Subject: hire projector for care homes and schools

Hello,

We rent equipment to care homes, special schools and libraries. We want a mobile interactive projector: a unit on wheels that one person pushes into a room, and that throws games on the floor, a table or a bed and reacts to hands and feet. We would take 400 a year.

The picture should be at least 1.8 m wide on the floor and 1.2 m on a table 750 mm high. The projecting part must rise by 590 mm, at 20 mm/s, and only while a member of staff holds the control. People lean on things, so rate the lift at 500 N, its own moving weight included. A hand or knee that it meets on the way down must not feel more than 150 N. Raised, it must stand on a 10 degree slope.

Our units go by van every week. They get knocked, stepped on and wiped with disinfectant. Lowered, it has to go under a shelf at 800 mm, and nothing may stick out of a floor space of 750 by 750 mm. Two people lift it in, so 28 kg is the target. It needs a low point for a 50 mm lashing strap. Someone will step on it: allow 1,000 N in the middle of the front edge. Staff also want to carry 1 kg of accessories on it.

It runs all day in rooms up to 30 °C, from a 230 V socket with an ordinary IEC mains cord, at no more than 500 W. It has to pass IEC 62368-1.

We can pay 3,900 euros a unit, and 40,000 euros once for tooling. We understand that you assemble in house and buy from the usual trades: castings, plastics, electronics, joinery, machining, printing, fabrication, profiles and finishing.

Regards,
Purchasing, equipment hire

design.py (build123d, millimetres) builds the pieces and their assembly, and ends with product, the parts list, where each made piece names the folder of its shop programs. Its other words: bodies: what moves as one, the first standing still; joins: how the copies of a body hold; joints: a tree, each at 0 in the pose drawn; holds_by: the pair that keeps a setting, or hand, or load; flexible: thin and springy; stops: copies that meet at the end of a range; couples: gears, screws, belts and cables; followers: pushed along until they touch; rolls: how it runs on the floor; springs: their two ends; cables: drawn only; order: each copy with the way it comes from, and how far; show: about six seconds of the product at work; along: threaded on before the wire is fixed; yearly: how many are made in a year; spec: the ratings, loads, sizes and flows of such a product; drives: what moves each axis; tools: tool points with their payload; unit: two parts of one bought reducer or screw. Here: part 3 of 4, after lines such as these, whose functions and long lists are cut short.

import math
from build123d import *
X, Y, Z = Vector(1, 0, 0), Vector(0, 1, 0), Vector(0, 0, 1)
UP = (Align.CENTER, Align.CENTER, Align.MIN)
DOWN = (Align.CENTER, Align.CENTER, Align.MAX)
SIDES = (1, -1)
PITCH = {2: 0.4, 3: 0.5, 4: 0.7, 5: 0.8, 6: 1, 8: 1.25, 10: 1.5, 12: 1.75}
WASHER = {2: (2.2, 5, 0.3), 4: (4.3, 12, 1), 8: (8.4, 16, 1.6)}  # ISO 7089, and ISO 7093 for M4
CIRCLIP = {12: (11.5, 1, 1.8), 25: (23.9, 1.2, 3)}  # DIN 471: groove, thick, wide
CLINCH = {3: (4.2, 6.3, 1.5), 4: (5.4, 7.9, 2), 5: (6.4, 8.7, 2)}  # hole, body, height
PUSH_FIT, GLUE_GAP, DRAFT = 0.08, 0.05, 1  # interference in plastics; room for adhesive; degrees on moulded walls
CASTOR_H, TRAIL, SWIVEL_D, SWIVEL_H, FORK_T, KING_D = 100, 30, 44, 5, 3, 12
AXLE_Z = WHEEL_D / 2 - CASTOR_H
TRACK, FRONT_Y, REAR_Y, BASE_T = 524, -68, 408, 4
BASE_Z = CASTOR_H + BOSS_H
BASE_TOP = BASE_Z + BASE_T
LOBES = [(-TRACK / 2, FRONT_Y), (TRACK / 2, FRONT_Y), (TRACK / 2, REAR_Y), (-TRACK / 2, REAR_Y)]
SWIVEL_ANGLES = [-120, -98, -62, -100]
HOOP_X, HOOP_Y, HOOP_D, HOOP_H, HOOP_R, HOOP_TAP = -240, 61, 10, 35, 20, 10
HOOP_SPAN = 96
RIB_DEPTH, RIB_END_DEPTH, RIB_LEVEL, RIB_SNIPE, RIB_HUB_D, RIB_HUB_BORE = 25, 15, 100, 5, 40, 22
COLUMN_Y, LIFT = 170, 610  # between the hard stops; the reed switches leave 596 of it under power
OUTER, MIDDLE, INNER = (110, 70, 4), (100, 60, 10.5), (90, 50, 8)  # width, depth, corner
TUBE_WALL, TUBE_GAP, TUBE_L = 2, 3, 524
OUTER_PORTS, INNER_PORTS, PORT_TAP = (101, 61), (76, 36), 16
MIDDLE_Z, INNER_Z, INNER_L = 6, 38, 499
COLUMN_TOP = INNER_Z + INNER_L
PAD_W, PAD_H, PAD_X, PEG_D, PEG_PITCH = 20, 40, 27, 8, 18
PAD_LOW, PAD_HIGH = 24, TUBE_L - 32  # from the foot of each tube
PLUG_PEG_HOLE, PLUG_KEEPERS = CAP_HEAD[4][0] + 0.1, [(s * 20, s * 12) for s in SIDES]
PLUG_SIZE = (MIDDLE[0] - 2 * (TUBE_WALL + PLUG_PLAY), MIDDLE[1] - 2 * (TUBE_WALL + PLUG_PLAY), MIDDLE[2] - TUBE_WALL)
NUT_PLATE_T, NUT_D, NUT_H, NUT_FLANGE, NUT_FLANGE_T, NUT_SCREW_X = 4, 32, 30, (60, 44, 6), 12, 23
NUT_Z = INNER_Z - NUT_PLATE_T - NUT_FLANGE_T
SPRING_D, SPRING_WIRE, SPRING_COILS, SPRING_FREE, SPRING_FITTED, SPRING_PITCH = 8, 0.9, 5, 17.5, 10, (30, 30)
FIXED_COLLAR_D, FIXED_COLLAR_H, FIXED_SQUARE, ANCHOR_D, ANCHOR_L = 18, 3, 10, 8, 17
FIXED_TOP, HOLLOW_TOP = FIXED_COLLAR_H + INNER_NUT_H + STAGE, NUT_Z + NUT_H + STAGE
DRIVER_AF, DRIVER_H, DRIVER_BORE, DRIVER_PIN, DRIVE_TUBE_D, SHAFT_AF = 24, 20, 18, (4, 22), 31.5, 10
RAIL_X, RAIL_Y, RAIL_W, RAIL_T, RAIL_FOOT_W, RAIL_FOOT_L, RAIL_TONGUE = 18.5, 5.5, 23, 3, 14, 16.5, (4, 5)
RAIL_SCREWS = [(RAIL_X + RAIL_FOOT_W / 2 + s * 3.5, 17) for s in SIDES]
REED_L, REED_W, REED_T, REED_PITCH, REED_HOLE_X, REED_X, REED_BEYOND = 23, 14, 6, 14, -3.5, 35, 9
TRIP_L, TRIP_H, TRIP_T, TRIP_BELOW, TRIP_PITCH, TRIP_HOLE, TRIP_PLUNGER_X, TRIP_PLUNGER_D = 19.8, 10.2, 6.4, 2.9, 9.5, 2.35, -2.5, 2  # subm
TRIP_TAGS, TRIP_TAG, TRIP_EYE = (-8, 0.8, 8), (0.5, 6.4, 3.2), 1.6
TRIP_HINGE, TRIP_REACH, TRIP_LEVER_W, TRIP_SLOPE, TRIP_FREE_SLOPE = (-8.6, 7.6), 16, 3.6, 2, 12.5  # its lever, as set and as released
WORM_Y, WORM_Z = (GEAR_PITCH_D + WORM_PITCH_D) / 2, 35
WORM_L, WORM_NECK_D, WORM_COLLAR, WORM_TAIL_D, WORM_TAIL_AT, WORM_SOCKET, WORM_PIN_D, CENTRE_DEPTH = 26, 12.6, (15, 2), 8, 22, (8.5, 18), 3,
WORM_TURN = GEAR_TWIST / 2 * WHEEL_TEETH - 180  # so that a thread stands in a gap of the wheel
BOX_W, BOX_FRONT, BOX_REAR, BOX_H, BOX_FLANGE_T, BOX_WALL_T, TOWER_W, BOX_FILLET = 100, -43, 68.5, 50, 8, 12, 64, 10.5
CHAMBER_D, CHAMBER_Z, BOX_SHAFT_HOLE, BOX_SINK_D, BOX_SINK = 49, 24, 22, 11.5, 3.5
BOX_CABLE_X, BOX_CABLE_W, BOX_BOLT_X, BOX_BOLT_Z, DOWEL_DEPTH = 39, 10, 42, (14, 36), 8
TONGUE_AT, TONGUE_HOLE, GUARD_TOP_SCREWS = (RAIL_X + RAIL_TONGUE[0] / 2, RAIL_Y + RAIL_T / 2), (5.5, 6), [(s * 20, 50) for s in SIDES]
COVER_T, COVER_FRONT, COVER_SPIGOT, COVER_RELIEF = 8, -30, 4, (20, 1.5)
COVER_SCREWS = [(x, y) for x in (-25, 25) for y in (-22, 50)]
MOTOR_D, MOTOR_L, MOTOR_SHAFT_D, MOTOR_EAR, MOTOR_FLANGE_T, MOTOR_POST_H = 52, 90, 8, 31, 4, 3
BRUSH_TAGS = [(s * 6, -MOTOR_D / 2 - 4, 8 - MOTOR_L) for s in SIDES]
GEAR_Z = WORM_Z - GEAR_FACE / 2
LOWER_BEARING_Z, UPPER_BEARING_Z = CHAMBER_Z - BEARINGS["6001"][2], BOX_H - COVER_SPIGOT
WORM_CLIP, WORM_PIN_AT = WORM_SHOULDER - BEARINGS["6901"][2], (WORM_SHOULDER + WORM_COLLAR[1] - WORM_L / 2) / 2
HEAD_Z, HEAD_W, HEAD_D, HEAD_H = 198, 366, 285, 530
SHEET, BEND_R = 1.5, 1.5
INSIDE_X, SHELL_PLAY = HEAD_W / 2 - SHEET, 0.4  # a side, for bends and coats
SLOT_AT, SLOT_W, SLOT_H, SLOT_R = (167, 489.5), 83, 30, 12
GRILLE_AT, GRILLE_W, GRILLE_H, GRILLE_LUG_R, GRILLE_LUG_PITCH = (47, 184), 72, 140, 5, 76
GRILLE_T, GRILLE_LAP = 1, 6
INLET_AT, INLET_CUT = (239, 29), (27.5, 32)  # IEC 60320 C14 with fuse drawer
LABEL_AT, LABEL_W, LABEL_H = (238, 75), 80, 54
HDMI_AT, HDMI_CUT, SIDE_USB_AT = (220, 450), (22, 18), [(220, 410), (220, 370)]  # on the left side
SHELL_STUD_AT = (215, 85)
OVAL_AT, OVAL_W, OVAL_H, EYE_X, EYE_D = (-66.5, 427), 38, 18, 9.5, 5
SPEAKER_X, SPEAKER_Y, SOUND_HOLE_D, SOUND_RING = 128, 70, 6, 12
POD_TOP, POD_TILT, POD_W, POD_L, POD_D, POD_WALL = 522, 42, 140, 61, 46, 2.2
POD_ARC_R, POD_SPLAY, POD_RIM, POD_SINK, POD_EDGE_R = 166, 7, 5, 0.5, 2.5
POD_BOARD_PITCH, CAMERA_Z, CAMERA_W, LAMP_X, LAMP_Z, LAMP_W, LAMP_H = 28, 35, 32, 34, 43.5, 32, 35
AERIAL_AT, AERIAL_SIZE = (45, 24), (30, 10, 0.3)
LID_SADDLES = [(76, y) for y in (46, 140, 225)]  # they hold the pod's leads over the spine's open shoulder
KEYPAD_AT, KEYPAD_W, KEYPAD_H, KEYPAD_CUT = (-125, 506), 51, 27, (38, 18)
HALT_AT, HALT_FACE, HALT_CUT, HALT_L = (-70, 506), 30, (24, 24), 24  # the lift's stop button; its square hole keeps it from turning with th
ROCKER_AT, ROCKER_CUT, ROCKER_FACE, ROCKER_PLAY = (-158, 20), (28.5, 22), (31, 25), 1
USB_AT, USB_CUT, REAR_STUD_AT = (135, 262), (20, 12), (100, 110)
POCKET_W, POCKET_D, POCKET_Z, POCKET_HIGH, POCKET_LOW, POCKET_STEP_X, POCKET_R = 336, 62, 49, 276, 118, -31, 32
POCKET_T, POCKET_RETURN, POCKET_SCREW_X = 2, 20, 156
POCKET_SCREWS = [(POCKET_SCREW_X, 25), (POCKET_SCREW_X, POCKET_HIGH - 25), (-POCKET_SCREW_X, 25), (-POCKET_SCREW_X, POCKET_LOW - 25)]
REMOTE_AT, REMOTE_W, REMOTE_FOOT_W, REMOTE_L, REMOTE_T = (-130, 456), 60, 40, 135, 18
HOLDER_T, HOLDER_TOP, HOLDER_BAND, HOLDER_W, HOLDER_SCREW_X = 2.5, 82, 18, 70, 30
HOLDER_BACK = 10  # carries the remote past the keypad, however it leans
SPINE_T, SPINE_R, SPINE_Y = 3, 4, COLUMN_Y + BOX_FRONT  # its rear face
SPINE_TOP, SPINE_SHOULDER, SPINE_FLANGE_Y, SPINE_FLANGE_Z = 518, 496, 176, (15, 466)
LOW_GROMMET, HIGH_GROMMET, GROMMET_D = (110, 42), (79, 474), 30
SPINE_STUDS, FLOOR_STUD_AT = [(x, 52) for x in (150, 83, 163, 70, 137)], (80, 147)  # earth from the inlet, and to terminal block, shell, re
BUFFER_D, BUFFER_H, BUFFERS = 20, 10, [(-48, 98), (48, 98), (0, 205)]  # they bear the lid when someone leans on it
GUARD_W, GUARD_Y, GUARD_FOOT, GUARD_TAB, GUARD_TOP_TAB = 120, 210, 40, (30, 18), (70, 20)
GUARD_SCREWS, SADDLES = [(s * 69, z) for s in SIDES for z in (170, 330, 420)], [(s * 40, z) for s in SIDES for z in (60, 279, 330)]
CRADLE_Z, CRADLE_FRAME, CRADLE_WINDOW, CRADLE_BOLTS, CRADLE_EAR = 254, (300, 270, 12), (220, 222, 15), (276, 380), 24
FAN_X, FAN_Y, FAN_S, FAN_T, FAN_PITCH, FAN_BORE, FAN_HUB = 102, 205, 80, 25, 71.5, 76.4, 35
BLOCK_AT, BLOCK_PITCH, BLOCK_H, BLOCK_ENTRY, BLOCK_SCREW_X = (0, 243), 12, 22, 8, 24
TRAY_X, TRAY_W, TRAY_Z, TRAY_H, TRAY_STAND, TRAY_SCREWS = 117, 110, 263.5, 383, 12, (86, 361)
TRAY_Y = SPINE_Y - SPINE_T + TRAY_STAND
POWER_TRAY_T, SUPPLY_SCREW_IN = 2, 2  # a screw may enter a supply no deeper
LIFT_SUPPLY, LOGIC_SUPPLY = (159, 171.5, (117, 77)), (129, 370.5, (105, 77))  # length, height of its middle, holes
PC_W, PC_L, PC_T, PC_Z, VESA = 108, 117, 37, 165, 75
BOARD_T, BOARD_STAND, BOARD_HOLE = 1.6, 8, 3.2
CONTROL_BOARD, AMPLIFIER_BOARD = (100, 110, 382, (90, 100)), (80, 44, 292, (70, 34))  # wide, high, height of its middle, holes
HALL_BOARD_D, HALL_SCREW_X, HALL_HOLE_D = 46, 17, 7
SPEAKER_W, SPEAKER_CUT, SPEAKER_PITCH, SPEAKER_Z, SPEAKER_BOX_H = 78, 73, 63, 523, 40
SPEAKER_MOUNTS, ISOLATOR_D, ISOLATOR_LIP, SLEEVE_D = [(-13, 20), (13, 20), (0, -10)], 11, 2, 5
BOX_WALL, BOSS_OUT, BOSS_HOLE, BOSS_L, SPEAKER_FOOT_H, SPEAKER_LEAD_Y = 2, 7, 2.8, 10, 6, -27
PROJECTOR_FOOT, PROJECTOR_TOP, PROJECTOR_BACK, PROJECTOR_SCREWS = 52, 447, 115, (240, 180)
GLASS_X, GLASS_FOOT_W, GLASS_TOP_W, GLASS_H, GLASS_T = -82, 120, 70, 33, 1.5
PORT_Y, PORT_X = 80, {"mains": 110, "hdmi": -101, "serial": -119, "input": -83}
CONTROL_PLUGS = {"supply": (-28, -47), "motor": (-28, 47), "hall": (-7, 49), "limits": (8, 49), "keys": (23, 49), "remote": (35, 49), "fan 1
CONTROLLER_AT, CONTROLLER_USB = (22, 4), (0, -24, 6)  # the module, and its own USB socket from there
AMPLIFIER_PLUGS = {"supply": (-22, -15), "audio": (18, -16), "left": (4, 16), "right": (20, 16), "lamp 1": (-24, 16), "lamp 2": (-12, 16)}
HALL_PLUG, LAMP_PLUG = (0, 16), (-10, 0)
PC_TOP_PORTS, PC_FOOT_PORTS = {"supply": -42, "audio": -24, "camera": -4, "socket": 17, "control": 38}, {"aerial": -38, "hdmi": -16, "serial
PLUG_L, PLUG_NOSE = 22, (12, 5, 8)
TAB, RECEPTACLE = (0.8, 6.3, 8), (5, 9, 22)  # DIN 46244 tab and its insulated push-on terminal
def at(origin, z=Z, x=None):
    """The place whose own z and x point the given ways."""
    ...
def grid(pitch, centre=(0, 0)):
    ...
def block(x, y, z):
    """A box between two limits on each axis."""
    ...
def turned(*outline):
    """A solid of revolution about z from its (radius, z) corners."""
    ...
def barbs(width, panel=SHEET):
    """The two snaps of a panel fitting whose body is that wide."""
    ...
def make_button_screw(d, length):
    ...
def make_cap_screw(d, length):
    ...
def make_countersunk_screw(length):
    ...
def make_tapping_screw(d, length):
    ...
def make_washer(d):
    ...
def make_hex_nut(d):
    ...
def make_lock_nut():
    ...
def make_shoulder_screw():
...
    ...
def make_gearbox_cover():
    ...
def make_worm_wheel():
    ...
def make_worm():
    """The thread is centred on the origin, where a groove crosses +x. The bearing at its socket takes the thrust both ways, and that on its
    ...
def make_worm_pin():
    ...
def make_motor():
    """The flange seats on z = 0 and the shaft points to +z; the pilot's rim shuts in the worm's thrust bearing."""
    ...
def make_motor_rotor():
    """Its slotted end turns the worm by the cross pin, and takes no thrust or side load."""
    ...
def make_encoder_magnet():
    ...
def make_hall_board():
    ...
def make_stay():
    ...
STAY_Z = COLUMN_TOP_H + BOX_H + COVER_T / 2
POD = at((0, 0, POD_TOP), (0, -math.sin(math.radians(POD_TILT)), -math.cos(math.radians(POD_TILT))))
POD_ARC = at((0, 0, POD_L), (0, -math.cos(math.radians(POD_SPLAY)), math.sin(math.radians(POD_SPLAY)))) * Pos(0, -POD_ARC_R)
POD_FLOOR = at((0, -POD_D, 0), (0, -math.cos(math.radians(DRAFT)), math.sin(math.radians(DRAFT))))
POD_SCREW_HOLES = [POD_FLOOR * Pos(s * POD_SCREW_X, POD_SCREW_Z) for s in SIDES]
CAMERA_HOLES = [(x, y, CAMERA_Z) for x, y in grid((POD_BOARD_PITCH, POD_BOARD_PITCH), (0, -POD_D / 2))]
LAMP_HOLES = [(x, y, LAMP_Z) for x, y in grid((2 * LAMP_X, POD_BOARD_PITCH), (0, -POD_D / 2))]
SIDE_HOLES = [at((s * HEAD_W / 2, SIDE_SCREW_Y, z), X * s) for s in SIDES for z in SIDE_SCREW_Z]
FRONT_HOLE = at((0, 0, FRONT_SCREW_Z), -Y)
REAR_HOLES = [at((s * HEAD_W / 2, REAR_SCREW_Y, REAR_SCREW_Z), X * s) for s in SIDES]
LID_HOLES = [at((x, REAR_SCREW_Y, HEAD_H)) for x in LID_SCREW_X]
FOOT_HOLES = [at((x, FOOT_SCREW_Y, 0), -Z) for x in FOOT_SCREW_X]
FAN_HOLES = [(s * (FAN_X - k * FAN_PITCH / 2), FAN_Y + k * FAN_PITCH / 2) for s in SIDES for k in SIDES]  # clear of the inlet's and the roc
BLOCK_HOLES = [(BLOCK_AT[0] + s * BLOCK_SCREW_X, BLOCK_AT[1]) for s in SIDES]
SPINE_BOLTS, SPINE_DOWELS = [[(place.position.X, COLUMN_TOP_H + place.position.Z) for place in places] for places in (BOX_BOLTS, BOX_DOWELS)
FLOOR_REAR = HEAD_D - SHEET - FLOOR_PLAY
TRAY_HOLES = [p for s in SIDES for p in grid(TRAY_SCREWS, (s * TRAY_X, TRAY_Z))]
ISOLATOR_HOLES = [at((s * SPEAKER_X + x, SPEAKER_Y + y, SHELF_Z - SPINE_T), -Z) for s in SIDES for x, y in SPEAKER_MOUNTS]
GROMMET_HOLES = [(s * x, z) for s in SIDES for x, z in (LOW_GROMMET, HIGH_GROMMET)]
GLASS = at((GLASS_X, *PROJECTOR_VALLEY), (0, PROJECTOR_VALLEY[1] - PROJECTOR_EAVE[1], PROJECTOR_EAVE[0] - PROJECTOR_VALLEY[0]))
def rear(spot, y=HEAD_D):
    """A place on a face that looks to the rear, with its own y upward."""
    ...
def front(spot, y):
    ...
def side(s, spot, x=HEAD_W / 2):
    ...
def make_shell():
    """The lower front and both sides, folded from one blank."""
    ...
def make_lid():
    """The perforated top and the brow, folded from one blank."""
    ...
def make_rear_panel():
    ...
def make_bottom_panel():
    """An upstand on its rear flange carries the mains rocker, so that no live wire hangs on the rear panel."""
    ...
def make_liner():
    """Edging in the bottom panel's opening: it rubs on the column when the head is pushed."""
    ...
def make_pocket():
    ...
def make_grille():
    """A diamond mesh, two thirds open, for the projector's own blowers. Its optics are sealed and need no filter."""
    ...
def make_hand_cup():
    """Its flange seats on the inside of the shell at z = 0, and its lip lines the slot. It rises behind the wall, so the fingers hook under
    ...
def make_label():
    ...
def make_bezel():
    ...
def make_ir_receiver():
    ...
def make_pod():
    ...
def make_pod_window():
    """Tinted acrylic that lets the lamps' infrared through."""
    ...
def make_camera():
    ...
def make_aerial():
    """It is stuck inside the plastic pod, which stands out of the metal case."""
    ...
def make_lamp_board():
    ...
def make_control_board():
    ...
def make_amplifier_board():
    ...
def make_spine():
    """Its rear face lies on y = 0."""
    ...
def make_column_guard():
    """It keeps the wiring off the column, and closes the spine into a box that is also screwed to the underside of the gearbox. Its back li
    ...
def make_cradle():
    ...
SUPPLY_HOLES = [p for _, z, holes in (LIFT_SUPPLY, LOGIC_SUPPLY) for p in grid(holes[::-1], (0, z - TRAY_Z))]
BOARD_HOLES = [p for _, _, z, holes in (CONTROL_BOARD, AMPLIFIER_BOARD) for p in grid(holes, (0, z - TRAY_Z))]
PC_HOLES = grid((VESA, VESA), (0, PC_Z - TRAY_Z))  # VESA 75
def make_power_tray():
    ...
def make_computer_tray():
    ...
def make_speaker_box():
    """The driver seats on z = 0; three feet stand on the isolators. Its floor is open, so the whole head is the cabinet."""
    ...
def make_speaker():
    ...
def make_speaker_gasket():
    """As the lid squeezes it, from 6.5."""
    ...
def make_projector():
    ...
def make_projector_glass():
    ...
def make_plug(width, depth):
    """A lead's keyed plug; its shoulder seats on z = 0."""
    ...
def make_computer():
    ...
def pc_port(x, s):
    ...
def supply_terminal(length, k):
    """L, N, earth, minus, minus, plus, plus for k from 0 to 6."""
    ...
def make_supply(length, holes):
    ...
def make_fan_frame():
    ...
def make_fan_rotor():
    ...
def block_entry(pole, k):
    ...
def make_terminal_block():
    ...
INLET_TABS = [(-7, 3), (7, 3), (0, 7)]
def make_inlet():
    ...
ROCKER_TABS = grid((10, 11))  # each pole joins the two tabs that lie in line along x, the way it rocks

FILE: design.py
def make_mains_switch():
    with BuildPart() as switch:
        with BuildSketch():
            RectangleRounded(*ROCKER_FACE, 1.5)
        extrude(amount=2)
        with BuildSketch():
            RectangleRounded(ROCKER_CUT[0] - 0.3, ROCKER_CUT[1] - 0.3, 1)
        extrude(amount=-18)
        with BuildSketch(Plane.XZ):
            Polygon((-12, 2), (12, 2), (12, 7), (0, 3.5), (-12, 3), align=None)
        extrude(amount=9, both=True)
        with Locations(*[(x, y, -18) for x, y in ROCKER_TABS]):
            Box(*TAB, align=DOWN)
        add(barbs(ROCKER_CUT[0]))
    return switch.part


def make_keypad():
    with BuildPart() as keypad:
        with BuildSketch():
            SlotOverall(KEYPAD_W, KEYPAD_H)
        extrude(amount=2.5)
        chamfer(keypad.edges().group_by(Axis.Z)[-1], 1)
        with BuildSketch():
            RectangleRounded(KEYPAD_CUT[0] - 0.3, KEYPAD_CUT[1] - 0.3, 1)
        extrude(amount=-14)
        with BuildSketch(Plane.XY.offset(2.5)):  # up and down keys
            with GridLocations(21, 1, 2, 1):
                RectangleRounded(17, 15, 5)
        extrude(amount=1.2)
        add(barbs(KEYPAD_CUT[0]))
    return keypad.part


def make_stop_button():
    """It latches when it is pressed, and only its key releases it."""
    with BuildPart() as button:
        with BuildSketch():
            RectangleRounded(HALT_FACE, HALT_FACE, 3)
        extrude(amount=3)
        with BuildSketch():
            RectangleRounded(HALT_CUT[0] - 0.3, HALT_CUT[1] - 0.3, 1)
        extrude(amount=-HALT_L)
        add(turned((0, 0), (9, 0), (9, 10), (15, 14), (15, 20), (13, 22), (0, 22)))
        with Locations((0, 0, 22)):
            Box(2, 8, 6, mode=Mode.SUBTRACT)  # keyway
        add(barbs(HALT_CUT[0]))
    return button.part


def make_panel_socket(cut):
    with BuildPart() as socket:
        with BuildSketch():
            RectangleRounded(cut[0] + 4, cut[1] + 4, 2)
        extrude(amount=2)
        with BuildSketch():
            RectangleRounded(cut[0] - 0.3, cut[1] - 0.3, 1)
        extrude(amount=-20)
        with Locations((0, 0, 2)):
            Box(*PLUG_NOSE, align=DOWN, mode=Mode.SUBTRACT)
        add(barbs(cut[0]))
    return socket.part


LEAD_PATH = [(0, 0, PLUG_L - 1), (0, 0, 40), (-25, 55, 42), (-26, 84, 42), (-76, 146, 42)]  # from the socket, inside the pocket


def make_usb_lead():
    way = (Vector(LEAD_PATH[-1]) - Vector(LEAD_PATH[-2])).normalized()
    with BuildPart() as lead:
        with BuildLine() as path:
            FilletPolyline(*LEAD_PATH, radius=14)
        with BuildSketch(Plane(origin=LEAD_PATH[0])):
            Circle(2.25)
        sweep(path=path.line)
        add(make_plug(16, 8))
        with Locations(at(Vector(LEAD_PATH[-1]) - way, way, Z)):
            Box(7, 11, 22, align=UP)
            Box(3, 8, 31, align=UP)
    return lead.part

def remote_outline(grow=0):
    foot = REMOTE_FOOT_W / 2
    with BuildSketch() as outline:
        with BuildLine():
            FilletPolyline((-foot - grow, foot - REMOTE_L), (-REMOTE_W / 2 - grow, grow), (REMOTE_W / 2 + grow, grow), (foot + grow, foot - REMOTE_L), radius=10)
            ThreePointArc((foot + grow, foot - REMOTE_L), (0, -REMOTE_L - grow), (-foot - grow, foot - REMOTE_L))
        make_face()
    return outline.sketch


def make_remote():
    with BuildPart() as remote:
        extrude(remote_outline(), amount=REMOTE_T, dir=Z)
        chamfer(remote.edges().group_by(Axis.Z)[-1], 3)
    return remote.part


def make_remote_keys():
    with BuildPart() as keys:
        with BuildSketch():
            with BuildLine():
                FilletPolyline((-19, -72), (-23, -6), (23, -6), (19, -72), radius=7)
                ThreePointArc((19, -72), (14, -100), (7, -116))
                ThreePointArc((7, -116), (0, -120), (-7, -116))
                ThreePointArc((-7, -116), (-14, -100), (-19, -72))
            make_face()
        extrude(amount=0.6, dir=Z)
        with BuildSketch():
            with Locations((-15, -16), (15, -16), (0, -42), (-12, -70), (12, -70), (-11, -85)):
                Circle(4.5)
            for k in range(4):  # the ring of arrow keys
                SlotArc(Edge.make_circle(13.5, Plane((0, -42, 0)), 90 * k - 22, 90 * k + 22), 8)
        extrude(amount=2)
    return keys.part


def make_remote_holder():
    """Its back lies on z = 0; its origin is at the top of the remote."""
    band, high = (-HOLDER_TOP - HOLDER_BAND, -HOLDER_TOP), HOLDER_BACK + REMOTE_T + 0.5 + HOLDER_T
    with BuildPart() as holder:
        extrude(remote_outline(HOLDER_T), amount=HOLDER_BACK + 10, dir=Z)
        add(block((-HOLDER_W, HOLDER_W), (-HOLDER_TOP, HOLDER_TOP), (0, high)), mode=Mode.SUBTRACT)
        with BuildSketch():
            with Locations((0, sum(band) / 2)):
                RectangleRounded(HOLDER_W, HOLDER_BAND, 4)
        extrude(amount=high)
        extrude(Pos(0, 0.4, HOLDER_BACK) * remote_outline(0.4), amount=REMOTE_T + 0.5, dir=Z, mode=Mode.SUBTRACT)
        add(block((-20, 20), band, (HOLDER_BACK + 1, high)), mode=Mode.SUBTRACT)  # leaves two horns over the remote
        with Locations(*[(s * HOLDER_SCREW_X, sum(band) / 2) for s in SIDES]):
            Cylinder(1.15, 10, align=UP, mode=Mode.SUBTRACT)
    return holder.part


# ---------------------------------------------------------------- places in the product

def under(place, depth):
    """The far side of a wall that thick, looking away from it."""
    return place * Pos(0, 0, -depth) * Rot(180, 0, 0)


HEAD = Pos(0, 0, HEAD_Z)
COLUMN = Pos(0, COLUMN_Y, BASE_TOP)
MIDDLE_AT, INNER_AT, GEARBOX = COLUMN * Pos(0, 0, MIDDLE_Z), COLUMN * Pos(0, 0, INNER_Z), COLUMN * Pos(0, 0, COLUMN_TOP)
CASTORS = [Location((x, y, CASTOR_H), (0, 0, angle)) for (x, y), angle in zip(LOBES, SWIVEL_ANGLES)]
WHEELS = [castor * at((TRAIL, 0, AXLE_Z), Y) for castor in CASTORS]
PADS = [tube * face for tube, size, height, inside in ((COLUMN, OUTER, PAD_HIGH, True), (MIDDLE_AT, MIDDLE, PAD_LOW, False), (MIDDLE_AT, MIDDLE, PAD_HIGH, True), (INNER_AT, INNER, PAD_LOW, False))
        for face in pad_places(size, height, inside)]
RIBS = [at(COLUMN.position - Z * BASE_T + way * RIB_HUB_D / 2 - way.cross(Z) * BASE_T / 2, way.cross(Z), way) for way in (Vector(x, y - COLUMN_Y).normalized() for x, y in LOBES)]
SPRINGS = [COLUMN * Pos(x, y, NUT_Z + NUT_FLANGE_T - SPRING_FITTED) for x, y in grid(SPRING_PITCH)]
TRIP_PIVOT = INNER_AT * TRIP * Pos(*TRIP_HINGE, TRIP_T / 2)
MOTOR = GEARBOX * at((-TOWER_W / 2, WORM_Y, WORM_Z), X)
ROTOR = MOTOR * Rot(0, 0, WORM_TURN)
WORM = ROTOR * Pos(0, 0, TOWER_W / 2)
HALL = MOTOR * Pos(0, 0, -MOTOR_L - MOTOR_POST_H) * Rot(180, 0, 0)
POWER_TRAY, COMPUTER_TRAY = [HEAD * rear((s * TRAY_X, TRAY_Z), TRAY_Y) for s in SIDES]
SUPPLIES = [POWER_TRAY * Location((0, z - TRAY_Z, POWER_TRAY_T), (0, 0, turn)) for (_, z, _), turn in ((LIFT_SUPPLY, 90), (LOGIC_SUPPLY, -90))]
PC = COMPUTER_TRAY * Pos(0, PC_Z - TRAY_Z, SHEET)
CONTROL, AMPLIFIER = [COMPUTER_TRAY * Pos(0, z - TRAY_Z, BOARD_STAND) for _, _, z, _ in (CONTROL_BOARD, AMPLIFIER_BOARD)]
CRADLE = HEAD * rear((0, CRADLE_Z), SPINE_Y - 2 * SPINE_T)
FANS = [HEAD * at((s * FAN_X, FAN_Y, SHEET + FAN_T), -Z) for s in SIDES]
SPEAKERS = [HEAD * Pos(s * SPEAKER_X, SPEAKER_Y, SPEAKER_Z) for s in SIDES]
CAMERA = HEAD * POD * Pos(0, -POD_D / 2, CAMERA_Z)
LAMPS = [HEAD * POD * at((s * LAMP_X, -POD_D / 2, LAMP_Z - BOARD_T), Z, X * s) for s in SIDES]
AERIAL = HEAD * POD * Pos(0, -POD_WALL) * Rot(DRAFT, 0, 0) * front(AERIAL_AT, 0)
INLET, ROCKER, KEYPAD, HALT = HEAD * side(1, INLET_AT), HEAD * rear(ROCKER_AT, FLOOR_REAR), HEAD * rear(KEYPAD_AT), HEAD * rear(HALT_AT)
SOCKETS, HDMI = [HEAD * rear(USB_AT), *[HEAD * side(-1, spot) for spot in SIDE_USB_AT]], HEAD * side(-1, HDMI_AT)
RECEPTACLES = [*[under(INLET * Pos(x, y), 24) for x, y in INLET_TABS], *[under(ROCKER * Pos(x, y), 18) for x, y in ROCKER_TABS]]
BEZEL, HOLDER = HEAD * front(OVAL_AT, 0), HEAD * rear(REMOTE_AT)
STUDS = [*[HEAD * at((x, SPINE_Y - SPINE_T, z), Y, -Z) for x, z in SPINE_STUDS],
         HEAD * at((HEAD_W / 2, *SHELL_STUD_AT), -X, Y), HEAD * at((REAR_STUD_AT[0], HEAD_D, REAR_STUD_AT[1]), -Y, X), HEAD * Pos(*FLOOR_STUD_AT)]
EARTH_TAGS = [stud * Pos(0, 0, SPINE_T if k < len(SPINE_STUDS) else SHEET) for k, stud in enumerate(STUDS)]
PROJECTOR_PORTS = {name: HEAD * at((x, PORT_Y, PROJECTOR_FOOT), -Z) for name, x in PORT_X.items()}
PC_PORTS = {**{name: PC * pc_port(x, 1) for name, x in PC_TOP_PORTS.items()}, **{name: PC * pc_port(x, -1) for name, x in PC_FOOT_PORTS.items()}}
PLUGS = [*[PROJECTOR_PORTS[name] for name in ("hdmi", "serial", "input")], *PC_PORTS.values()]
BASE_UNDERSIDE = lambda x, y: at((x, y, BASE_Z), -Z)

if __name__ == "__main__":
    boss, swivel, fork, pedal, centre, tyre, pad = make_castor_boss(), make_castor_swivel(), make_castor_fork(), make_castor_pedal(), make_wheel_centre(), make_tyre(), make_guide_pad()
    m3x4, m3x6, m3x8, m4x6, m4x8, m4x10, m4x35 = [make_button_screw(*size) for size in ((3, 4), (3, 6), (3, 8), (4, 6), (4, 8), (4, 10), (4, 35))]
    m5x10, m6x16, shoulder_screw, dowel, circlip = make_button_screw(5, 10), make_button_screw(6, 16), make_shoulder_screw(), make_dowel(), make_circlip(12)
    cap2x12, cap4x6, cap4x10, cap4x16, cap5x12, cap5x16 = [make_cap_screw(*size) for size in ((2, 12), (4, 6), (4, 10), (4, 16), (5, 12), (5, 16))]
    tap22, tap29, tap35, tap35_long = [make_tapping_screw(*size) for size in ((2.2, 6.5), (2.9, 9.5), (3.5, 9.5), (3.5, 16))]
    clinch3, clinch4, clinch5 = [make_clinch_nut(d) for d in CLINCH]
    washer2, nut2 = make_washer(2), make_hex_nut(2)
    washer4, nut, sunk3x6, stud, tag, receptacle = make_washer(4), make_flange_nut(), make_countersunk_screw(6), make_stud(), make_ring_terminal(), make_receptacle()
    rib, spring, usb_socket = make_base_rib(), make_relief_spring(), make_panel_socket(USB_CUT)
    reed, fan_frame, fan_rotor, speaker, speaker_box, lamp, plug = make_reed_switch(), make_fan_frame(), make_fan_rotor(), make_speaker(), make_speaker_box(), make_lamp_board(), make_plug(16, 9)
    tray_standoff, board_standoff, grommet, isolator = make_standoff(4, TRAY_STAND), make_standoff(3, BOARD_STAND), make_grommet(GROMMET_D, 24, 2), make_grommet(ISOLATOR_D, SLEEVE_D, 1)
    grille, cup, sleeve, gasket, buffer, saddle = make_grille(), make_hand_cup(), make_isolator_sleeve(), make_speaker_gasket(), make_buffer(), make_saddle()
    assembly = Compound(children=[
        Pos(0, 0, BASE_Z) * make_base_plate(),  # Base plate-1
        *[Pos(x, y, CASTOR_H) * boss for x, y in LOBES],  # Castor boss
        Pos(0, COLUMN_Y, BASE_Z - RIB_DEPTH) * make_base_hub(),  # Base hub-1
        *[place * rib for place in RIBS],  # Base rib
        *[place * swivel for place in CASTORS],  # Castor swivel
        *[place * fork for place in CASTORS],  # Castor fork
        *[place * pedal for place in CASTORS],  # Castor pedal
        *[place * centre for place in WHEELS],  # Wheel centre
        *[place * tyre for place in WHEELS],  # Tyre
        Pos(HOOP_X, HOOP_Y, BASE_TOP) * make_hoop(),  # Hoop-1
        *[BASE_UNDERSIDE(HOOP_X, HOOP_Y + y) * cap5x12 for y in (0, HOOP_SPAN)],  # Hoop screw
        COLUMN * make_outer_tube(),  # Outer tube-1
        MIDDLE_AT * make_middle_tube(),  # Middle tube-1
        INNER_AT * make_inner_tube(),  # Inner tube-1
        *[place * pad for place in PADS],  # Guide pad
        COLUMN * Pos(0, 0, TUBE_L) * make_outer_collar(),  # Outer collar-1
        MIDDLE_AT * Pos(0, 0, TUBE_L) * make_middle_collar(),  # Middle collar-1
        PADS[12] * Pos(0, PEG_PITCH / 2, 0.1 - TUBE_WALL) * make_magnet(),  # Limit magnet-1
        *[BASE_UNDERSIDE(*spot) * cap5x16 for spot in grid(OUTER_PORTS, (0, COLUMN_Y))],  # Column bolt
        COLUMN * make_fixed_screw(),  # Fixed screw-1
        BASE_UNDERSIDE(0, COLUMN_Y) * make_washer(ANCHOR_D),  # Anchor washer-1
        BASE_UNDERSIDE(0, COLUMN_Y) * Pos(0, 0, WASHER[ANCHOR_D][2]) * make_lock_nut(),  # Anchor nut-1
        COLUMN * Pos(0, 0, FIXED_TOP) * make_screw_stop(),  # Screw stop-1
        COLUMN * Pos(0, 0, FIXED_COLLAR_H) * make_inner_nut(),  # Inner nut-1
        COLUMN * make_hollow_screw(),  # Hollow screw-1
        COLUMN * Pos(0, 0, HOLLOW_TOP) * make_hexagon_driver(),  # Hexagon driver-1
        COLUMN * at((0, -DRIVER_PIN[1] / 2, HOLLOW_TOP + DRIVER_H / 2), Y) * make_driver_pin(),  # Driver pin-1
        COLUMN * Pos(0, 0, NUT_Z) * make_lift_nut(),  # Lift nut-1
        *[place * spring for place in SPRINGS],  # Relief spring
        GEARBOX * make_drive_tube(),  # Drive tube-1
        INNER_AT * Pos(0, 0, -NUT_PLATE_T) * make_nut_plate(),  # Nut plate-1
        *[INNER_AT * Pos(s * NUT_SCREW_X, 0, -NUT_PLATE_T) * shoulder_screw for s in SIDES],  # Lift nut screw
        *[INNER_AT * at((x, y, -NUT_PLATE_T), -Z) * m6x16 for x, y in grid(INNER_PORTS)],  # Nut plate screw
        MIDDLE_AT * make_bearing_plate(),  # Bearing plate-1
        MIDDLE_AT * make_inner_ring("6805"),  # Screw bearing inner ring-1
        MIDDLE_AT * make_outer_ring("6805"),  # Screw bearing outer ring-1
        MIDDLE_AT * Pos(0, 0, -CIRCLIP[25][1]) * make_circlip(25),  # Circlip-1
        *[MIDDLE_AT * at((x, y, 0), -Z) * washer4 for x, y in PLUG_KEEPERS],  # Keeper washer
        *[MIDDLE_AT * at((x, y, -WASHER[4][2]), -Z) * m4x8 for x, y in PLUG_KEEPERS],  # Keeper screw
        *[MIDDLE_AT * place * cap4x6 for place in plug_screws(PLUG_SIZE)],  # Bearing plate screw
        GEARBOX * make_gearbox(),  # Gearbox-1
        *[GEARBOX * Pos(x, y, BOX_FLANGE_T - BOX_SINK) * m6x16 for x, y in grid(INNER_PORTS)],  # Gearbox screw
        *[GEARBOX * place * Pos(0, 0, -DOWEL_DEPTH) * dowel for place in BOX_DOWELS],  # Spine dowel
        INNER_AT * make_switch_rail(),  # Switch rail-1
        *[INNER_AT * Pos(x, y, RAIL_T) * m3x6 for x, y in RAIL_SCREWS],  # Rail screw
        *[INNER_AT * place * reed for place in REEDS],  # Reed switch
        *[INNER_AT * hole * Pos(0, 0, REED_T / 2) * m3x6 for hole in REED_HOLES],  # Reed screw
        INNER_AT * TRIP * make_trip_switch(),  # Trip switch-1
        TRIP_PIVOT * Rot(0, 0, TRIP_SLOPE - TRIP_FREE_SLOPE) * Pos(*TRIP_HINGE, TRIP_T / 2).inverse() * make_trip_lever(),  # Trip lever-1
        INNER_AT * TRIP * make_trip_terminals(),  # Trip terminals-1
        *[INNER_AT * hole * Pos(0, 0, TRIP_T) * cap2x12 for hole in TRIP_HOLES],  # Trip screw
        *[INNER_AT * under(hole, RAIL_T) * washer2 for hole in TRIP_HOLES],  # Trip washer
        *[INNER_AT * under(hole, RAIL_T + WASHER[2][2]) * nut2 for hole in TRIP_HOLES],  # Trip nut
        GEARBOX * Pos(0, 0, LOWER_BEARING_Z) * make_inner_ring("6001"),  # Lower bearing inner ring-1
        GEARBOX * Pos(0, 0, LOWER_BEARING_Z) * make_outer_ring("6001"),  # Lower bearing outer ring-1
        GEARBOX * Pos(0, 0, CHAMBER_Z) * circlip,  # Shaft circlip-1
        GEARBOX * Pos(0, 0, GEAR_Z) * make_worm_wheel(),  # Worm wheel-1
        GEARBOX * Pos(0, 0, UPPER_BEARING_Z) * make_inner_ring("6000"),  # Upper bearing inner ring-1
        GEARBOX * Pos(0, 0, UPPER_BEARING_Z) * make_outer_ring("6000"),  # Upper bearing outer ring-1
        GEARBOX * Pos(0, 0, BOX_H) * make_gearbox_cover(),  # Gearbox cover-1
        *[GEARBOX * Pos(x, y, BOX_H + COVER_T) * cap4x16 for x, y in COVER_SCREWS],  # Cover screw
        MOTOR * make_motor(),  # Lift motor-1
        ROTOR * make_motor_rotor(),  # Lift motor rotor-1
        WORM * make_worm(),  # Worm-1
        WORM * at((-6, 0, WORM_PIN_AT), X) * make_worm_pin(),  # Worm pin-1
        WORM * Pos(0, 0, WORM_CLIP) * make_inner_ring("6901"),  # Worm bearing inner ring-1
        WORM * Pos(0, 0, WORM_CLIP) * make_outer_ring("6901"),  # Worm bearing outer ring-1
        WORM * Pos(0, 0, WORM_CLIP - CIRCLIP[12][1]) * circlip,  # Worm circlip-1
        WORM * Pos(0, 0, WORM_TAIL_AT) * make_inner_ring("686"),  # Tail bearing inner ring-1
        WORM * Pos(0, 0, WORM_TAIL_AT) * make_outer_ring("686"),  # Tail bearing outer ring-1
        *[MOTOR * at((s * MOTOR_EAR, 0, -MOTOR_FLANGE_T), -Z) * cap4x10 for s in SIDES],  # Motor screw
        HALL * make_hall_board(),  # Hall board-1
        *[HALL * Pos(s * HALL_SCREW_X, 0, BOARD_T) * m3x6 for s in SIDES],  # Hall screw
        HALL * Pos(0, 0, BOARD_T + 3) * make_encoder_magnet(),  # Encoder magnet-1
        HEAD * Pos(0, SPINE_Y) * make_spine(),  # Spine-1
        *[HEAD * front(spot, SPINE_Y - SPINE_T) * m6x16 for spot in SPINE_BOLTS],  # Spine bolt
        *[HEAD * under(hole, depth + SPINE_T) * clinch4 for holes, depth in ((SIDE_HOLES, SHEET + SHELL_PLAY), (FOOT_HOLES, SHEET)) for hole in holes],  # Spine nut
        *[HEAD * rear(spot, SPINE_Y - SPINE_T) * tray_standoff for spot in TRAY_HOLES],  # Tray standoff
        *[HEAD * rear(spot, SPINE_Y - SPINE_T) * grommet for spot in GROMMET_HOLES],  # Grommet
        *[HEAD * under(hole, 0) * isolator for hole in ISOLATOR_HOLES],  # Isolator
        *[HEAD * hole * Pos(0, 0, ISOLATOR_LIP) * sleeve for hole in ISOLATOR_HOLES],  # Isolator sleeve
        *[HEAD * Pos(x, y, SPINE_TOP) * buffer for x, y in BUFFERS],  # Lid buffer
        HEAD * Pos(0, GUARD_Y) * make_column_guard(),  # Column guard-1
        *[HEAD * front(spot, SPINE_Y - SPINE_T) * clinch4 for spot in GUARD_SCREWS],  # Guard nut
        *[HEAD * rear(spot, SPINE_Y + SHEET) * m4x8 for spot in GUARD_SCREWS],  # Guard screw
        *[GEARBOX * at((x, y, -SHEET), -Z) * m4x10 for x, y in GUARD_TOP_SCREWS],  # Brace screw
        *[HEAD * rear(spot, GUARD_Y) * saddle for spot in SADDLES],  # Wire saddle
        *[HEAD * at((x, y, HEAD_H - SHEET), -Z, Y) * saddle for x, y in LID_SADDLES],  # Lid saddle
        *[place * stud for place in STUDS],  # Earth stud
        *[place * tag for place in EARTH_TAGS],  # Earth tag
        *[place * Pos(0, 0, 0.8) * nut for place in EARTH_TAGS],  # Earth nut
        HEAD * make_bottom_panel(),  # Bottom panel-1
        HEAD * Pos(0, COLUMN_Y) * make_liner(),  # Liner-1
        HEAD * under(FRONT_HOLE, 2 * SHEET) * clinch4,  # Front nut-1
        *[HEAD * hole * m4x8 for hole in FOOT_HOLES],  # Bottom screw
        *[place * fan_frame for place in FANS],  # Fan
        *[place * fan_rotor for place in FANS],  # Fan rotor
        *[HEAD * at((x, y, 0), -Z) * m4x35 for x, y in FAN_HOLES],  # Fan screw
        *[HEAD * Pos(x, y, SHEET + FAN_T) * nut for x, y in FAN_HOLES],  # Fan nut
        HEAD * Pos(*BLOCK_AT, SHEET) * make_terminal_block(),  # Terminal block-1
        *[HEAD * at((x, y, 0), -Z) * m4x10 for x, y in BLOCK_HOLES],  # Block screw
        *[HEAD * Pos(x, y, SHEET + 3) * nut for x, y in BLOCK_HOLES],  # Block nut
        HEAD * make_projector(),  # Projector-1
        HEAD * GLASS * Pos(0, 0, -GLASS_T - 0.5) * make_projector_glass(),  # Projector glass-1
        CRADLE * make_cradle(),  # Cradle-1
        *[CRADLE * Pos(x, y, SPINE_T) * m4x10 for x, y in grid(PROJECTOR_SCREWS)],  # Projector screw
        *[CRADLE * at((x, y, 0), -Z) * clinch5 for x, y in grid(CRADLE_BOLTS)],  # Cradle nut
        *[CRADLE * Pos(x, y, 2 * SPINE_T) * m5x10 for x, y in grid(CRADLE_BOLTS)],  # Cradle screw
        *[place * speaker_box for place in SPEAKERS],  # Speaker box
        *[place * speaker for place in SPEAKERS],  # Speaker
        *[place * Pos(x, y, 0.8) * tap35 for place in SPEAKERS for x, y in grid((SPEAKER_PITCH, SPEAKER_PITCH))],  # Speaker screw
        *[place * Pos(0, 0, 0.8) * gasket for place in SPEAKERS],  # Speaker gasket
        *[HEAD * hole * Pos(0, 0, ISOLATOR_LIP + 1) * tap35_long for hole in ISOLATOR_HOLES],  # Isolator screw
        POWER_TRAY * make_power_tray(),  # Power tray-1
        SUPPLIES[0] * make_supply(LIFT_SUPPLY[0], LIFT_SUPPLY[2]),  # Lift supply-1
        SUPPLIES[1] * make_supply(LOGIC_SUPPLY[0], LOGIC_SUPPLY[2]),  # Logic supply-1
        *[POWER_TRAY * at((x, y, 0), -Z) * m3x4 for x, y in SUPPLY_HOLES],  # Supply screw
        COMPUTER_TRAY * make_computer_tray(),  # Computer tray-1
        PC * make_computer(),  # Computer-1
        *[COMPUTER_TRAY * at((x, y, 0), -Z) * m4x6 for x, y in PC_HOLES],  # Computer screw
        *[COMPUTER_TRAY * Pos(x, y) * board_standoff for x, y in BOARD_HOLES],  # Board standoff
        CONTROL * make_control_board(),  # Control board-1
        AMPLIFIER * make_amplifier_board(),  # Amplifier board-1
        *[COMPUTER_TRAY * Pos(x, y, BOARD_STAND + BOARD_T) * m3x6 for x, y in BOARD_HOLES],  # Board screw
        *[HEAD * rear((x, z), TRAY_Y + (POWER_TRAY_T if x > 0 else SHEET)) * m4x8 for x, z in TRAY_HOLES],  # Tray screw
        *[place * plug for place in PLUGS],  # Signal plug
        PROJECTOR_PORTS["mains"] * make_plug(22, 16),  # Mains plug-1
        HEAD * make_shell(),  # Shell-1
        HEAD * make_lid(),  # Lid-1
        *[HEAD * hole * m4x8 for hole in SIDE_HOLES + [FRONT_HOLE]],  # Shell screw
        *[HEAD * side(s, GRILLE_AT, INSIDE_X - GRILLE_T) * grille for s in SIDES],  # Grille
        *[HEAD * side(s, SLOT_AT, INSIDE_X) * cup for s in SIDES],  # Hand cup
        HEAD * side(1, LABEL_AT) * make_label(),  # Rating label-1
        INLET * make_inlet(),  # Mains inlet-1
        *[place * receptacle for place in RECEPTACLES],  # Push-on terminal
        HDMI * make_panel_socket(HDMI_CUT),  # HDMI socket-1
        BEZEL * make_bezel(),  # Bezel-1
        BEZEL * Pos(EYE_X, 0) * make_ir_receiver(),  # Infrared receiver-1
        HEAD * POD * make_pod(),  # Pod-1
        HEAD * POD * POD_ARC * Pos(0, 0, POD_RIM) * make_pod_window(),  # Pod window-1
        CAMERA * make_camera(),  # Camera-1
        *[place * lamp for place in LAMPS],  # Lamp board
        AERIAL * make_aerial(),  # Aerial-1
        *[HEAD * POD * under(Pos(spot), BOARD_T) * tap22 for spot in CAMERA_HOLES + LAMP_HOLES],  # Sensor screw
        *[HEAD * POD * hole * Pos(0, 0, SHEET) * m4x8 for hole in POD_SCREW_HOLES],  # Pod screw

        *[HEAD * POD * under(hole, POD_WALL) * nut for hole in POD_SCREW_HOLES],  # Pod nut
        HEAD * Pos(0, HEAD_D) * make_rear_panel(),  # Rear panel-1
        *[HEAD * under(hole, 2 * SHEET + SHELL_PLAY) * clinch4 for hole in REAR_HOLES],  # Rear nut
        *[HEAD * hole * m4x8 for hole in REAR_HOLES + [rear((0, STAY_Z))]],  # Rear screw
        *[HEAD * under(hole, 2 * SHEET) * clinch3 for hole in LID_HOLES],  # Lid nut
        *[HEAD * hole * sunk3x6 for hole in LID_HOLES],  # Lid screw
        HEAD * rear((0, STAY_Z), COLUMN_Y + BOX_REAR) * make_stay(),  # Stay-1
        HEAD * Pos(0, HEAD_D, POCKET_Z) * make_pocket(),  # Pocket-1
        *[HEAD * rear((x, POCKET_Z + z), HEAD_D + POCKET_T) * clinch4 for x, z in POCKET_SCREWS],  # Pocket nut
        *[HEAD * front((x, POCKET_Z + z), HEAD_D - SHEET) * m4x6 for x, z in POCKET_SCREWS],  # Pocket screw
        ROCKER * make_mains_switch(),  # Mains switch-1
        KEYPAD * make_keypad(),  # Lift keypad-1
        HALT * make_stop_button(),  # Stop button-1
        *[place * usb_socket for place in SOCKETS],  # USB socket
        SOCKETS[0] * Pos(0, 0, 2) * make_usb_lead(),  # USB lead-1
        HOLDER * make_remote_holder(),  # Remote holder-1
        *[HOLDER * at((s * HOLDER_SCREW_X, -HOLDER_TOP - HOLDER_BAND / 2, -SHEET), -Z) * tap29 for s in SIDES],  # Holder screw
        HOLDER * Pos(0, 0, HOLDER_BACK) * make_remote(),  # Remote-1
        HOLDER * Pos(0, 0, HOLDER_BACK + REMOTE_T) * make_remote_keys(),  # Remote keys-1
    ])


# ---------------------------------------------------------------- wiring

def spot(place, x=0, y=0, z=0):
    """A point of a placed unit, in the head's heights."""
    return (place * Pos(x, y, z)).position - Z * HEAD_Z


def lead(d, colour, *corners):
    """A cable along straight runs with round corners; a None keeps the coordinate of the corner before."""
    points = []
    for corner in corners:
        points.append(Vector(*[tuple(points[-1])[k] if c is None else c for k, c in enumerate(corner)]))
    ways = [(b - a).normalized() for a, b in zip(points, points[1:])]
    through = [(points[0], ways[0])]
    for corner, before, after in zip(points[1:], ways, ways[1:]):
        cut = 3.2 * d * math.tan(math.radians(before.get_angle(after)) / 2)
        through += [(corner - before * cut, before), (corner + after * cut, after)]
    through.append((points[-1], ways[-1]))
    return {"d": d, "finish": colour + " plastic", "through": [["head", list(point + Z * HEAD_Z), list(way)] for point, way in through]}


def header(place, where, shift=0, y=185):
    """The last two corners of a lead that drops onto a header of a board on the tray."""
    end = spot(place, where[0] + shift, where[1], BOARD_T)
    return (end.X, y, end.Z), end


def plug_end(name, rise, shift=0):
    """The last two corners of a lead that runs into a plug on the computer: down for those on top, up for those on its foot."""
    return spot(PC_PORTS[name], shift, 0, PLUG_L + rise), spot(PC_PORTS[name], shift, 0, PLUG_L)


def mains_leads():
    *inlet, load_blue, load_brown, supply_blue, supply_brown = [spot(place, 0, 0, RECEPTACLE[2]) for place in RECEPTACLES]
    from_inlet, to_block, to_shell, to_rear, to_floor, shell_tag, rear_tag, floor_tag = [spot(tag, 16, 0, 2.2) for tag in EARTH_TAGS]
    for pole, colour in enumerate(("brown", "blue", "green")):
        feed = block_entry(pole, 3)
        if pole < 2:
            supply, load = ((supply_brown, load_brown), (supply_blue, load_blue))[pole]
            yield lead(2.4, colour, inlet[pole], (128, None, None), (None, None, 52 + 4 * pole), (100, 218 + 4 * pole, None), (supply.X, None, None), (None, None, supply.Z), supply)
            yield lead(2.4, colour, load, (None, 228 + 4 * pole, None), (None, None, 41 + 4 * pole), (-60, None, None), (feed.X, feed.Y, None), feed)
        else:
            yield lead(2.4, colour, inlet[pole], (120, None, None), (None, 190, None), (from_inlet.X, 162, None), (None, 146, 18), (None, from_inlet.Y, None), from_inlet)
            yield lead(2.4, colour, to_block, (None, None, 18), (None, 152, None), (None, None, 46), (None, 245, None), (feed.X, feed.Y, None), feed)
            yield lead(2.4, colour, to_shell, (None, None, 10), (160, 190, None), (None, None, 62), (None, 250, None), (shell_tag.X, None, shell_tag.Z), shell_tag)
            yield lead(2.4, colour, to_rear, (None, None, 18), (None, 152, None), (None, None, 42), (None, 205, None), (None, 266, 70), (None, None, 230), (162, None, None), (None, None, rear_tag.Z),
                       (140, rear_tag.Y, None), rear_tag)  # with a service loop
            yield lead(2.4, colour, to_floor, (None, None, 20), (None, floor_tag.Y, None), (120, None, floor_tag.Z), floor_tag)
        for k, place, length, level in ((1, SUPPLIES[0], LIFT_SUPPLY[0], 264), (2, SUPPLIES[1], LOGIC_SUPPLY[0], 293)):
            end = spot(place, *supply_terminal(length, pole))
            yield lead(2.4, colour, block_entry(pole, k), (None, None, 88 - 4 * pole), (end.X, block_entry(pole, k).Y + 3 * pole * (k - 1), None), (None, None, level), (None, end.Y, None), end)
        end = spot(PROJECTOR_PORTS["mains"], 3 * (pole - 1), -8, 10)
        yield lead(2.4, colour, block_entry(pole, 0), (None, None, end.Z), (end.X, 208 + 4 * pole, None), end)


def low_voltage_leads():
    for k, colour, s in ((0, "black", -1), (2, "red", 1)):
        yield lead(2.4, colour, spot(SUPPLIES[0], *supply_terminal(LIFT_SUPPLY[0], 3 + k)), (None, None, 272), (None, 216 + 2 * s, None), (-89 + 2 * s, None, None),
                   *header(CONTROL, CONTROL_PLUGS["supply"], -2 * s, 216 + 2 * s))
        yield lead(2.4, colour, spot(SUPPLIES[1], *supply_terminal(LOGIC_SUPPLY[0], 4 + k)), (None, None, 286), (None, 224 + 2 * s, None), (-75 + 2 * s, None, None),
                   (None, None, 261), *plug_end("supply", 15.5, -2 * s))
        yield lead(2, colour, spot(SUPPLIES[1], *supply_terminal(LOGIC_SUPPLY[0], 3 + k)), (None, None, 277), (None, 232 + 2 * s, None), *header(AMPLIFIER, AMPLIFIER_PLUGS["supply"], -4 * s, 232 + 2 * s))
        yield lead(2.4, colour, spot(MOTOR, *BRUSH_TAGS[k // 2]), (None, None, 429), *header(CONTROL, CONTROL_PLUGS["motor"], 2 * s, 180))
    for fan, name in zip(FANS, ("fan 1", "fan 2")):
        yield lead(2.5, "black", spot(fan), (None, None, 66), (None, 228, None), (-112 if name == "fan 1" else -124, None, 100), *header(CONTROL, CONTROL_PLUGS[name], 0, 228))


def signal_leads():
    for name, d, s in (("hdmi", 6, -1), ("serial", 4, 1)):
        end = spot(PC_PORTS[name], 0, 0, PLUG_L) + X * 3 * s
        yield lead(d, "black", spot(PROJECTOR_PORTS[name], 3 * s, -4.5, 10), (None, end.Y, None), end)
    yield lead(3, "grey", *plug_end("audio", 12)[::-1], (None, 182, None), *header(AMPLIFIER, AMPLIFIER_PLUGS["audio"], 0, 182))
    socket = spot(CONTROL * Pos(*CONTROLLER_AT, BOARD_T), *CONTROLLER_USB)
    yield lead(3, "black", socket, (None, None, 335), (None, 186, None), (-155, None, 305), (None, None, 258), *plug_end("control", 12.5))
    yield lead(3, "grey", spot(HALL, *HALL_PLUG, BOARD_T), (-146, None, None), (None, None, 452), (-110, None, None), *header(CONTROL, CONTROL_PLUGS["hall"], 0, 197))
    high_reed, low_reed = [[spot(INNER_AT * reed, 3.5 + 0.7 * k, REED_L / 2, REED_T / 2 + 1) for k in SIDES] for reed in REEDS[::-1]]
    trip = [spot(INNER_AT * TRIP, x, -TRIP_BELOW - TRIP_TAG[1], TRIP_T / 2) for x in TRIP_TAGS[:2]]
    for pair, (starts, y) in enumerate(((high_reed, -1.8), (low_reed, 1.5), (trip, -3.6))):
        for colour, start, k in zip(("grey", "white"), starts, SIDES):
            pin = 4 * pair - 4 - k
            jog = [] if starts is low_reed else [(None, None, start.Z + 10), (38.5 + 0.7 * k, COLUMN_Y + y, start.Z + 40)]
            yield lead(1.2, colour, start, *jog, (None, None, 486 + pin), (None, 243, None), (-125 - pin, None, None), *header(CONTROL, CONTROL_PLUGS["limits"], pin, 243))
    gx, gz = HIGH_GROMMET
    for place, name, s in zip(SPEAKERS, ("right", "left"), SIDES):
        for colour, k in zip(("red", "black"), SIDES):
            y, x = (222 if s > 0 else 186) + k, s * (gx - 3) + k
            across = [(None, None, 322 + k), (-137 + k, None, None)] if s > 0 else [(None, None, 450), (None, 204 + k, 436), (None, None, 345)]
            yield lead(1.8, colour, spot(place, k, SPEAKER_LEAD_Y, -22), (None, None, gz - 6 + k), (s * 96 + k, None, None), (x, 95, None), (None, y, None), *across,
                       *header(AMPLIFIER, AMPLIFIER_PLUGS[name], -1.25 * k, y if s > 0 else 204 + k))


def cover_leads():
    """The pod's and the bezel's leads come down with the shell in the lid's saddles, and are plugged in through the open rear, as are the side sockets'.
    Those of the rear panel have service loops, so that it can be swung aside before they are unplugged."""
    x = LID_SADDLES[0][0]
    yield lead(4, "black", spot(CAMERA, 0, 0, -BOARD_T - 5), spot(CAMERA, 0, 0, -45), (x + 3, None, None), (None, 258, None), (None, None, 470), (-113, None, None), (None, None, 261), *plug_end("camera", 15.5))
    for lamp, name, back, y, z in zip(LAMPS, ("lamp 1", "lamp 2"), (45, 58), (252, 264), (464, 476)):
        yield lead(2.5, "black", spot(lamp, *LAMP_PLUG), spot(lamp, *LAMP_PLUG, -back), (x + 3, None, None), (None, y, None), (None, None, z), (-TRAY_X - AMPLIFIER_PLUGS[name][0], None, None),
                   *header(AMPLIFIER, AMPLIFIER_PLUGS[name], 0, y))
    yield lead(2, "grey", spot(BEZEL, EYE_X, 3.5, -6), (None, None, 444), (x + 8, None, None), (None, None, 505), (None, 248, None), (None, None, 458), (-152, None, None),
               *header(CONTROL, CONTROL_PLUGS["remote"], 0, 248))
    yield lead(1.2, "black", spot(AERIAL, 0, -2, 1), spot(AERIAL, 0, -30, 1), (x - 2, None, None), (None, 270, None), (None, None, 482), (-79, None, None), (None, None, 74), *plug_end("aerial", 10.5))
    yield lead(3, "grey", spot(KEYPAD, 0, 0, -14), (None, 258, None), (None, None, 330), (-140, 242, None), (None, None, 370), *header(CONTROL, CONTROL_PLUGS["keys"], 0, 242))
    yield lead(2.5, "grey", spot(HALT, 0, 0.15 - HALT_CUT[1] / 2, -10), (None, None, 250), (-99, None, None), *header(CONTROL, CONTROL_PLUGS["stop"], 0, 275))
    yield lead(4, "black", spot(SOCKETS[0], 0, 0, -20), (None, 251, None), (None, None, 130), (105, None, None), (None, None, 262), (-134, None, None), *plug_end("socket", 16.5))
    for socket, name, x, y in zip(SOCKETS[1:], ("side 1", "side 2"), (-146, -150), (202, 212)):
        start = spot(socket, 0, 0, -20)
        yield lead(3, "black", start, (x, None, None), (None, None, start.Z - 22), (-166, y, start.Z - 60), (None, None, 73), *plug_end(name, 11.5))
    yield lead(5, "black", spot(HDMI, 0, 0, -20), (-146, None, None), (None, 212, 420), (None, 196, 380), (-166, 192, 330), (None, None, 34), (None, 150, None), (-LOW_GROMMET[0], None, None), (None, 113, None),
               (PORT_X["input"], 93, None), spot(PROJECTOR_PORTS["input"], 0, -4.5, 18))


# ---------------------------------------------------------------- product

def copies(name, *numbers):
    """copies("Pin", 4) gives Pin-1 to Pin-4; copies("Pin", 2, 3) gives Pin-2 and Pin-3."""
    first, last = (1, *numbers)[-2:]
    return [f"{name}-{k}" for k in range(first, last + 1)]


def one(*names):
    return [name + "-1" for name in names]


def put(names, way=None, travel=40, **more):
    return {"put": names, **({"from": list(way), "travel": travel} if way else {}), **more}


def put_each(name, places, travel=30, first=1):
    """One step for each copy, which comes in along its own z."""
    return [put([f"{name}-{k}"], place.z_axis.direction, travel) for k, place in enumerate(places, first)]


def put_inside(first, last):
    """Pads that go down a tube's mouth and are pushed into its wall."""
    return [put([f"Guide pad-{k}"], path=[list(PADS[k - 1].z_axis.direction * 6), [0, 0, 70]]) for k in range(first, last + 1)]


def made(name, material, finish, **more):
    return {name: {"folder": name.lower().replace(" ", "_"), "material": material, "finish": finish, **more}}


def unit(sold_as, material, finish, grams, *threads):
    return {"bought": sold_as, "material": material, "finish": finish, "grams": grams, **({"threads": list(threads)} if threads else {})}


def thread(d, start, end, male=False):
    return {"male": male, "d": d, "pitch": PITCH[d], "from": list(start), "to": list(end)}


def hinge(name, on, moves, place, **more):
    return {"name": name, "type": "hinge", "on": on, "moves": moves, "at": list(place.position), "axis": list(place.z_axis.direction), **more}


WHITE, ALLOY, BLACK = "#e9e9e4 paint", "aluminium 5052-H32", "black plastic"
CASTOR = "swivel castor 75 x 32 grey polyurethane, 100 high, stem M12 x 15, total brake, 120 kg"
SPINDLE = "telescopic lead screw, Tr22 x 6 P3 left on Tr12 x 6 P3 right, stroke 610, 800 N, with drive tube"
TRIP_SWITCH = "subminiature microswitch with lever, 20 x 10, 5 A, solder"
LIFT_MOTOR = "brushed DC motor 52 x 90, 24 V, 70 W, 3600 rpm, 0.19 N m, two shaft ends"
PROJECTOR = "ultra-short-throw laser projector 230 V 260 W, 4100 lm, throw ratio 0.28, sealed optics, motor focus"
FAN = "axial fan 80 x 80 x 25, 24 V 2 W, 64 m3/h"
REMOTE = "Bluetooth remote control with a 38 kHz infrared power key"
STANDARD = {
    "ISO4762 M2x12": ["Trip screw"], "ISO4762 M4x6": ["Bearing plate screw"], "ISO4762 M4x10": ["Motor screw"], "ISO4762 M4x16": ["Cover screw"], "ISO4762 M5x12": ["Hoop screw"], "ISO4762 M5x16": ["Column bolt"],
    "ISO7380 M3x4": ["Supply screw"], "ISO7380 M3x6": ["Rail screw", "Reed screw", "Hall screw", "Board screw"], "ISO7380 M4x6": ["Computer screw", "Pocket screw"],
    "ISO7380 M4x8": ["Keeper screw", "Bottom screw", "Guard screw", "Tray screw", "Shell screw", "Rear screw", "Pod screw"], "ISO7380 M4x10": ["Brace screw", "Block screw", "Projector screw"],
    "ISO7380 M4x35": ["Fan screw"], "ISO7380 M5x10": ["Cradle screw"], "ISO7380 M6x16": ["Nut plate screw", "Gearbox screw", "Spine bolt"],
    "TAPPING 2.2x6.5": ["Sensor screw"], "TAPPING 2.9x9.5": ["Holder screw"], "TAPPING 3.5x9.5": ["Speaker screw"], "TAPPING 3.5x16": ["Isolator screw"],
    "ISO7089 M2": ["Trip washer"], "ISO4032 M2": ["Trip nut"], "ISO7089 M8": ["Anchor washer"], "ISO7040 M8": ["Anchor nut"], "ISO2338 5x12": ["Spine dowel"], "CLINCH M3": ["Lid nut"],
    "CLINCH M4": ["Spine nut", "Guard nut", "Front nut", "Rear nut", "Pocket nut"], "CLINCH M5": ["Cradle nut"], "STANDOFF M4x12": ["Tray standoff"], "STANDOFF M3x8": ["Board standoff"],
    "STUD M4x10": ["Earth stud"], "MAGNET 4x4": ["Limit magnet"],
    **{f"BEARING {size}": [f"{name} bearing inner ring", f"{name} bearing outer ring"] for name, size in (("Screw", 6805), ("Lower", 6001), ("Upper", 6000), ("Worm", 6901), ("Tail", 686))},
}
CORNERS = ["front left", "front right", "rear right", "rear left"]
POD_OUT, POD_DOWN, POD_SLIDE = POD.z_axis.direction, (POD * POD_FLOOR).z_axis.direction, (POD * POD_FLOOR).y_axis.direction
bearing = lambda name: one(f"{name} bearing inner ring", f"{name} bearing outer ring")
pressed = lambda names, host: [[name, host, "press"] for name in names]

product = {
    "name": "Mobile interactive projector",
    "yearly": 400,
    "pieces": {
        **made("Base plate", "mild steel S235", WHITE), **made("Castor boss", "mild steel S235", WHITE), **made("Hoop", "stainless steel 304", "stainless steel"),
        **made("Base rib", "mild steel S235", WHITE), **made("Base hub", "mild steel S235", WHITE),
        **made("Outer tube", "aluminium 6063-T6", WHITE), **made("Middle tube", "aluminium 6063-T6", WHITE), **made("Inner tube", "aluminium 6063-T6", WHITE),
        **made("Guide pad", "acetal (POM)", "white plastic"), **made("Outer collar", "PA12", "light grey plastic"), **made("Middle collar", "PA12", "light grey plastic"),
        **made("Nut plate", "mild steel S235", "zinc steel"), **made("Bearing plate", "aluminium 6061-T6", "aluminium"), **made("Switch rail", ALLOY, "aluminium"),
        **made("Gearbox", "aluminium 6061-T6", "aluminium"), **made("Gearbox cover", "aluminium 6061-T6", "aluminium"),
        **made("Worm", "steel C45", "steel"), **made("Worm wheel", "acetal (POM)", "white plastic"), **made("Relief spring", "spring steel", "steel"),
        **made("Spine", ALLOY, "aluminium"), **made("Column guard", ALLOY, "aluminium"), **made("Cradle", ALLOY, "aluminium"), **made("Power tray", ALLOY, "aluminium"), **made("Computer tray", ALLOY, "aluminium"),
        **made("Shell", ALLOY, WHITE), **made("Lid", ALLOY, WHITE), **made("Bottom panel", ALLOY, WHITE), **made("Rear panel", ALLOY, WHITE), **made("Pocket", ALLOY, WHITE),
        **made("Grille", ALLOY, "#c9cacb paint"), **made("Hand cup", "ABS", BLACK),
        **made("Pod", "ABS", "#e9e9e4 plastic"), **made("Pod window", "acrylic", "#8a8b8c plastic"), **made("Bezel", "PA12", WHITE),
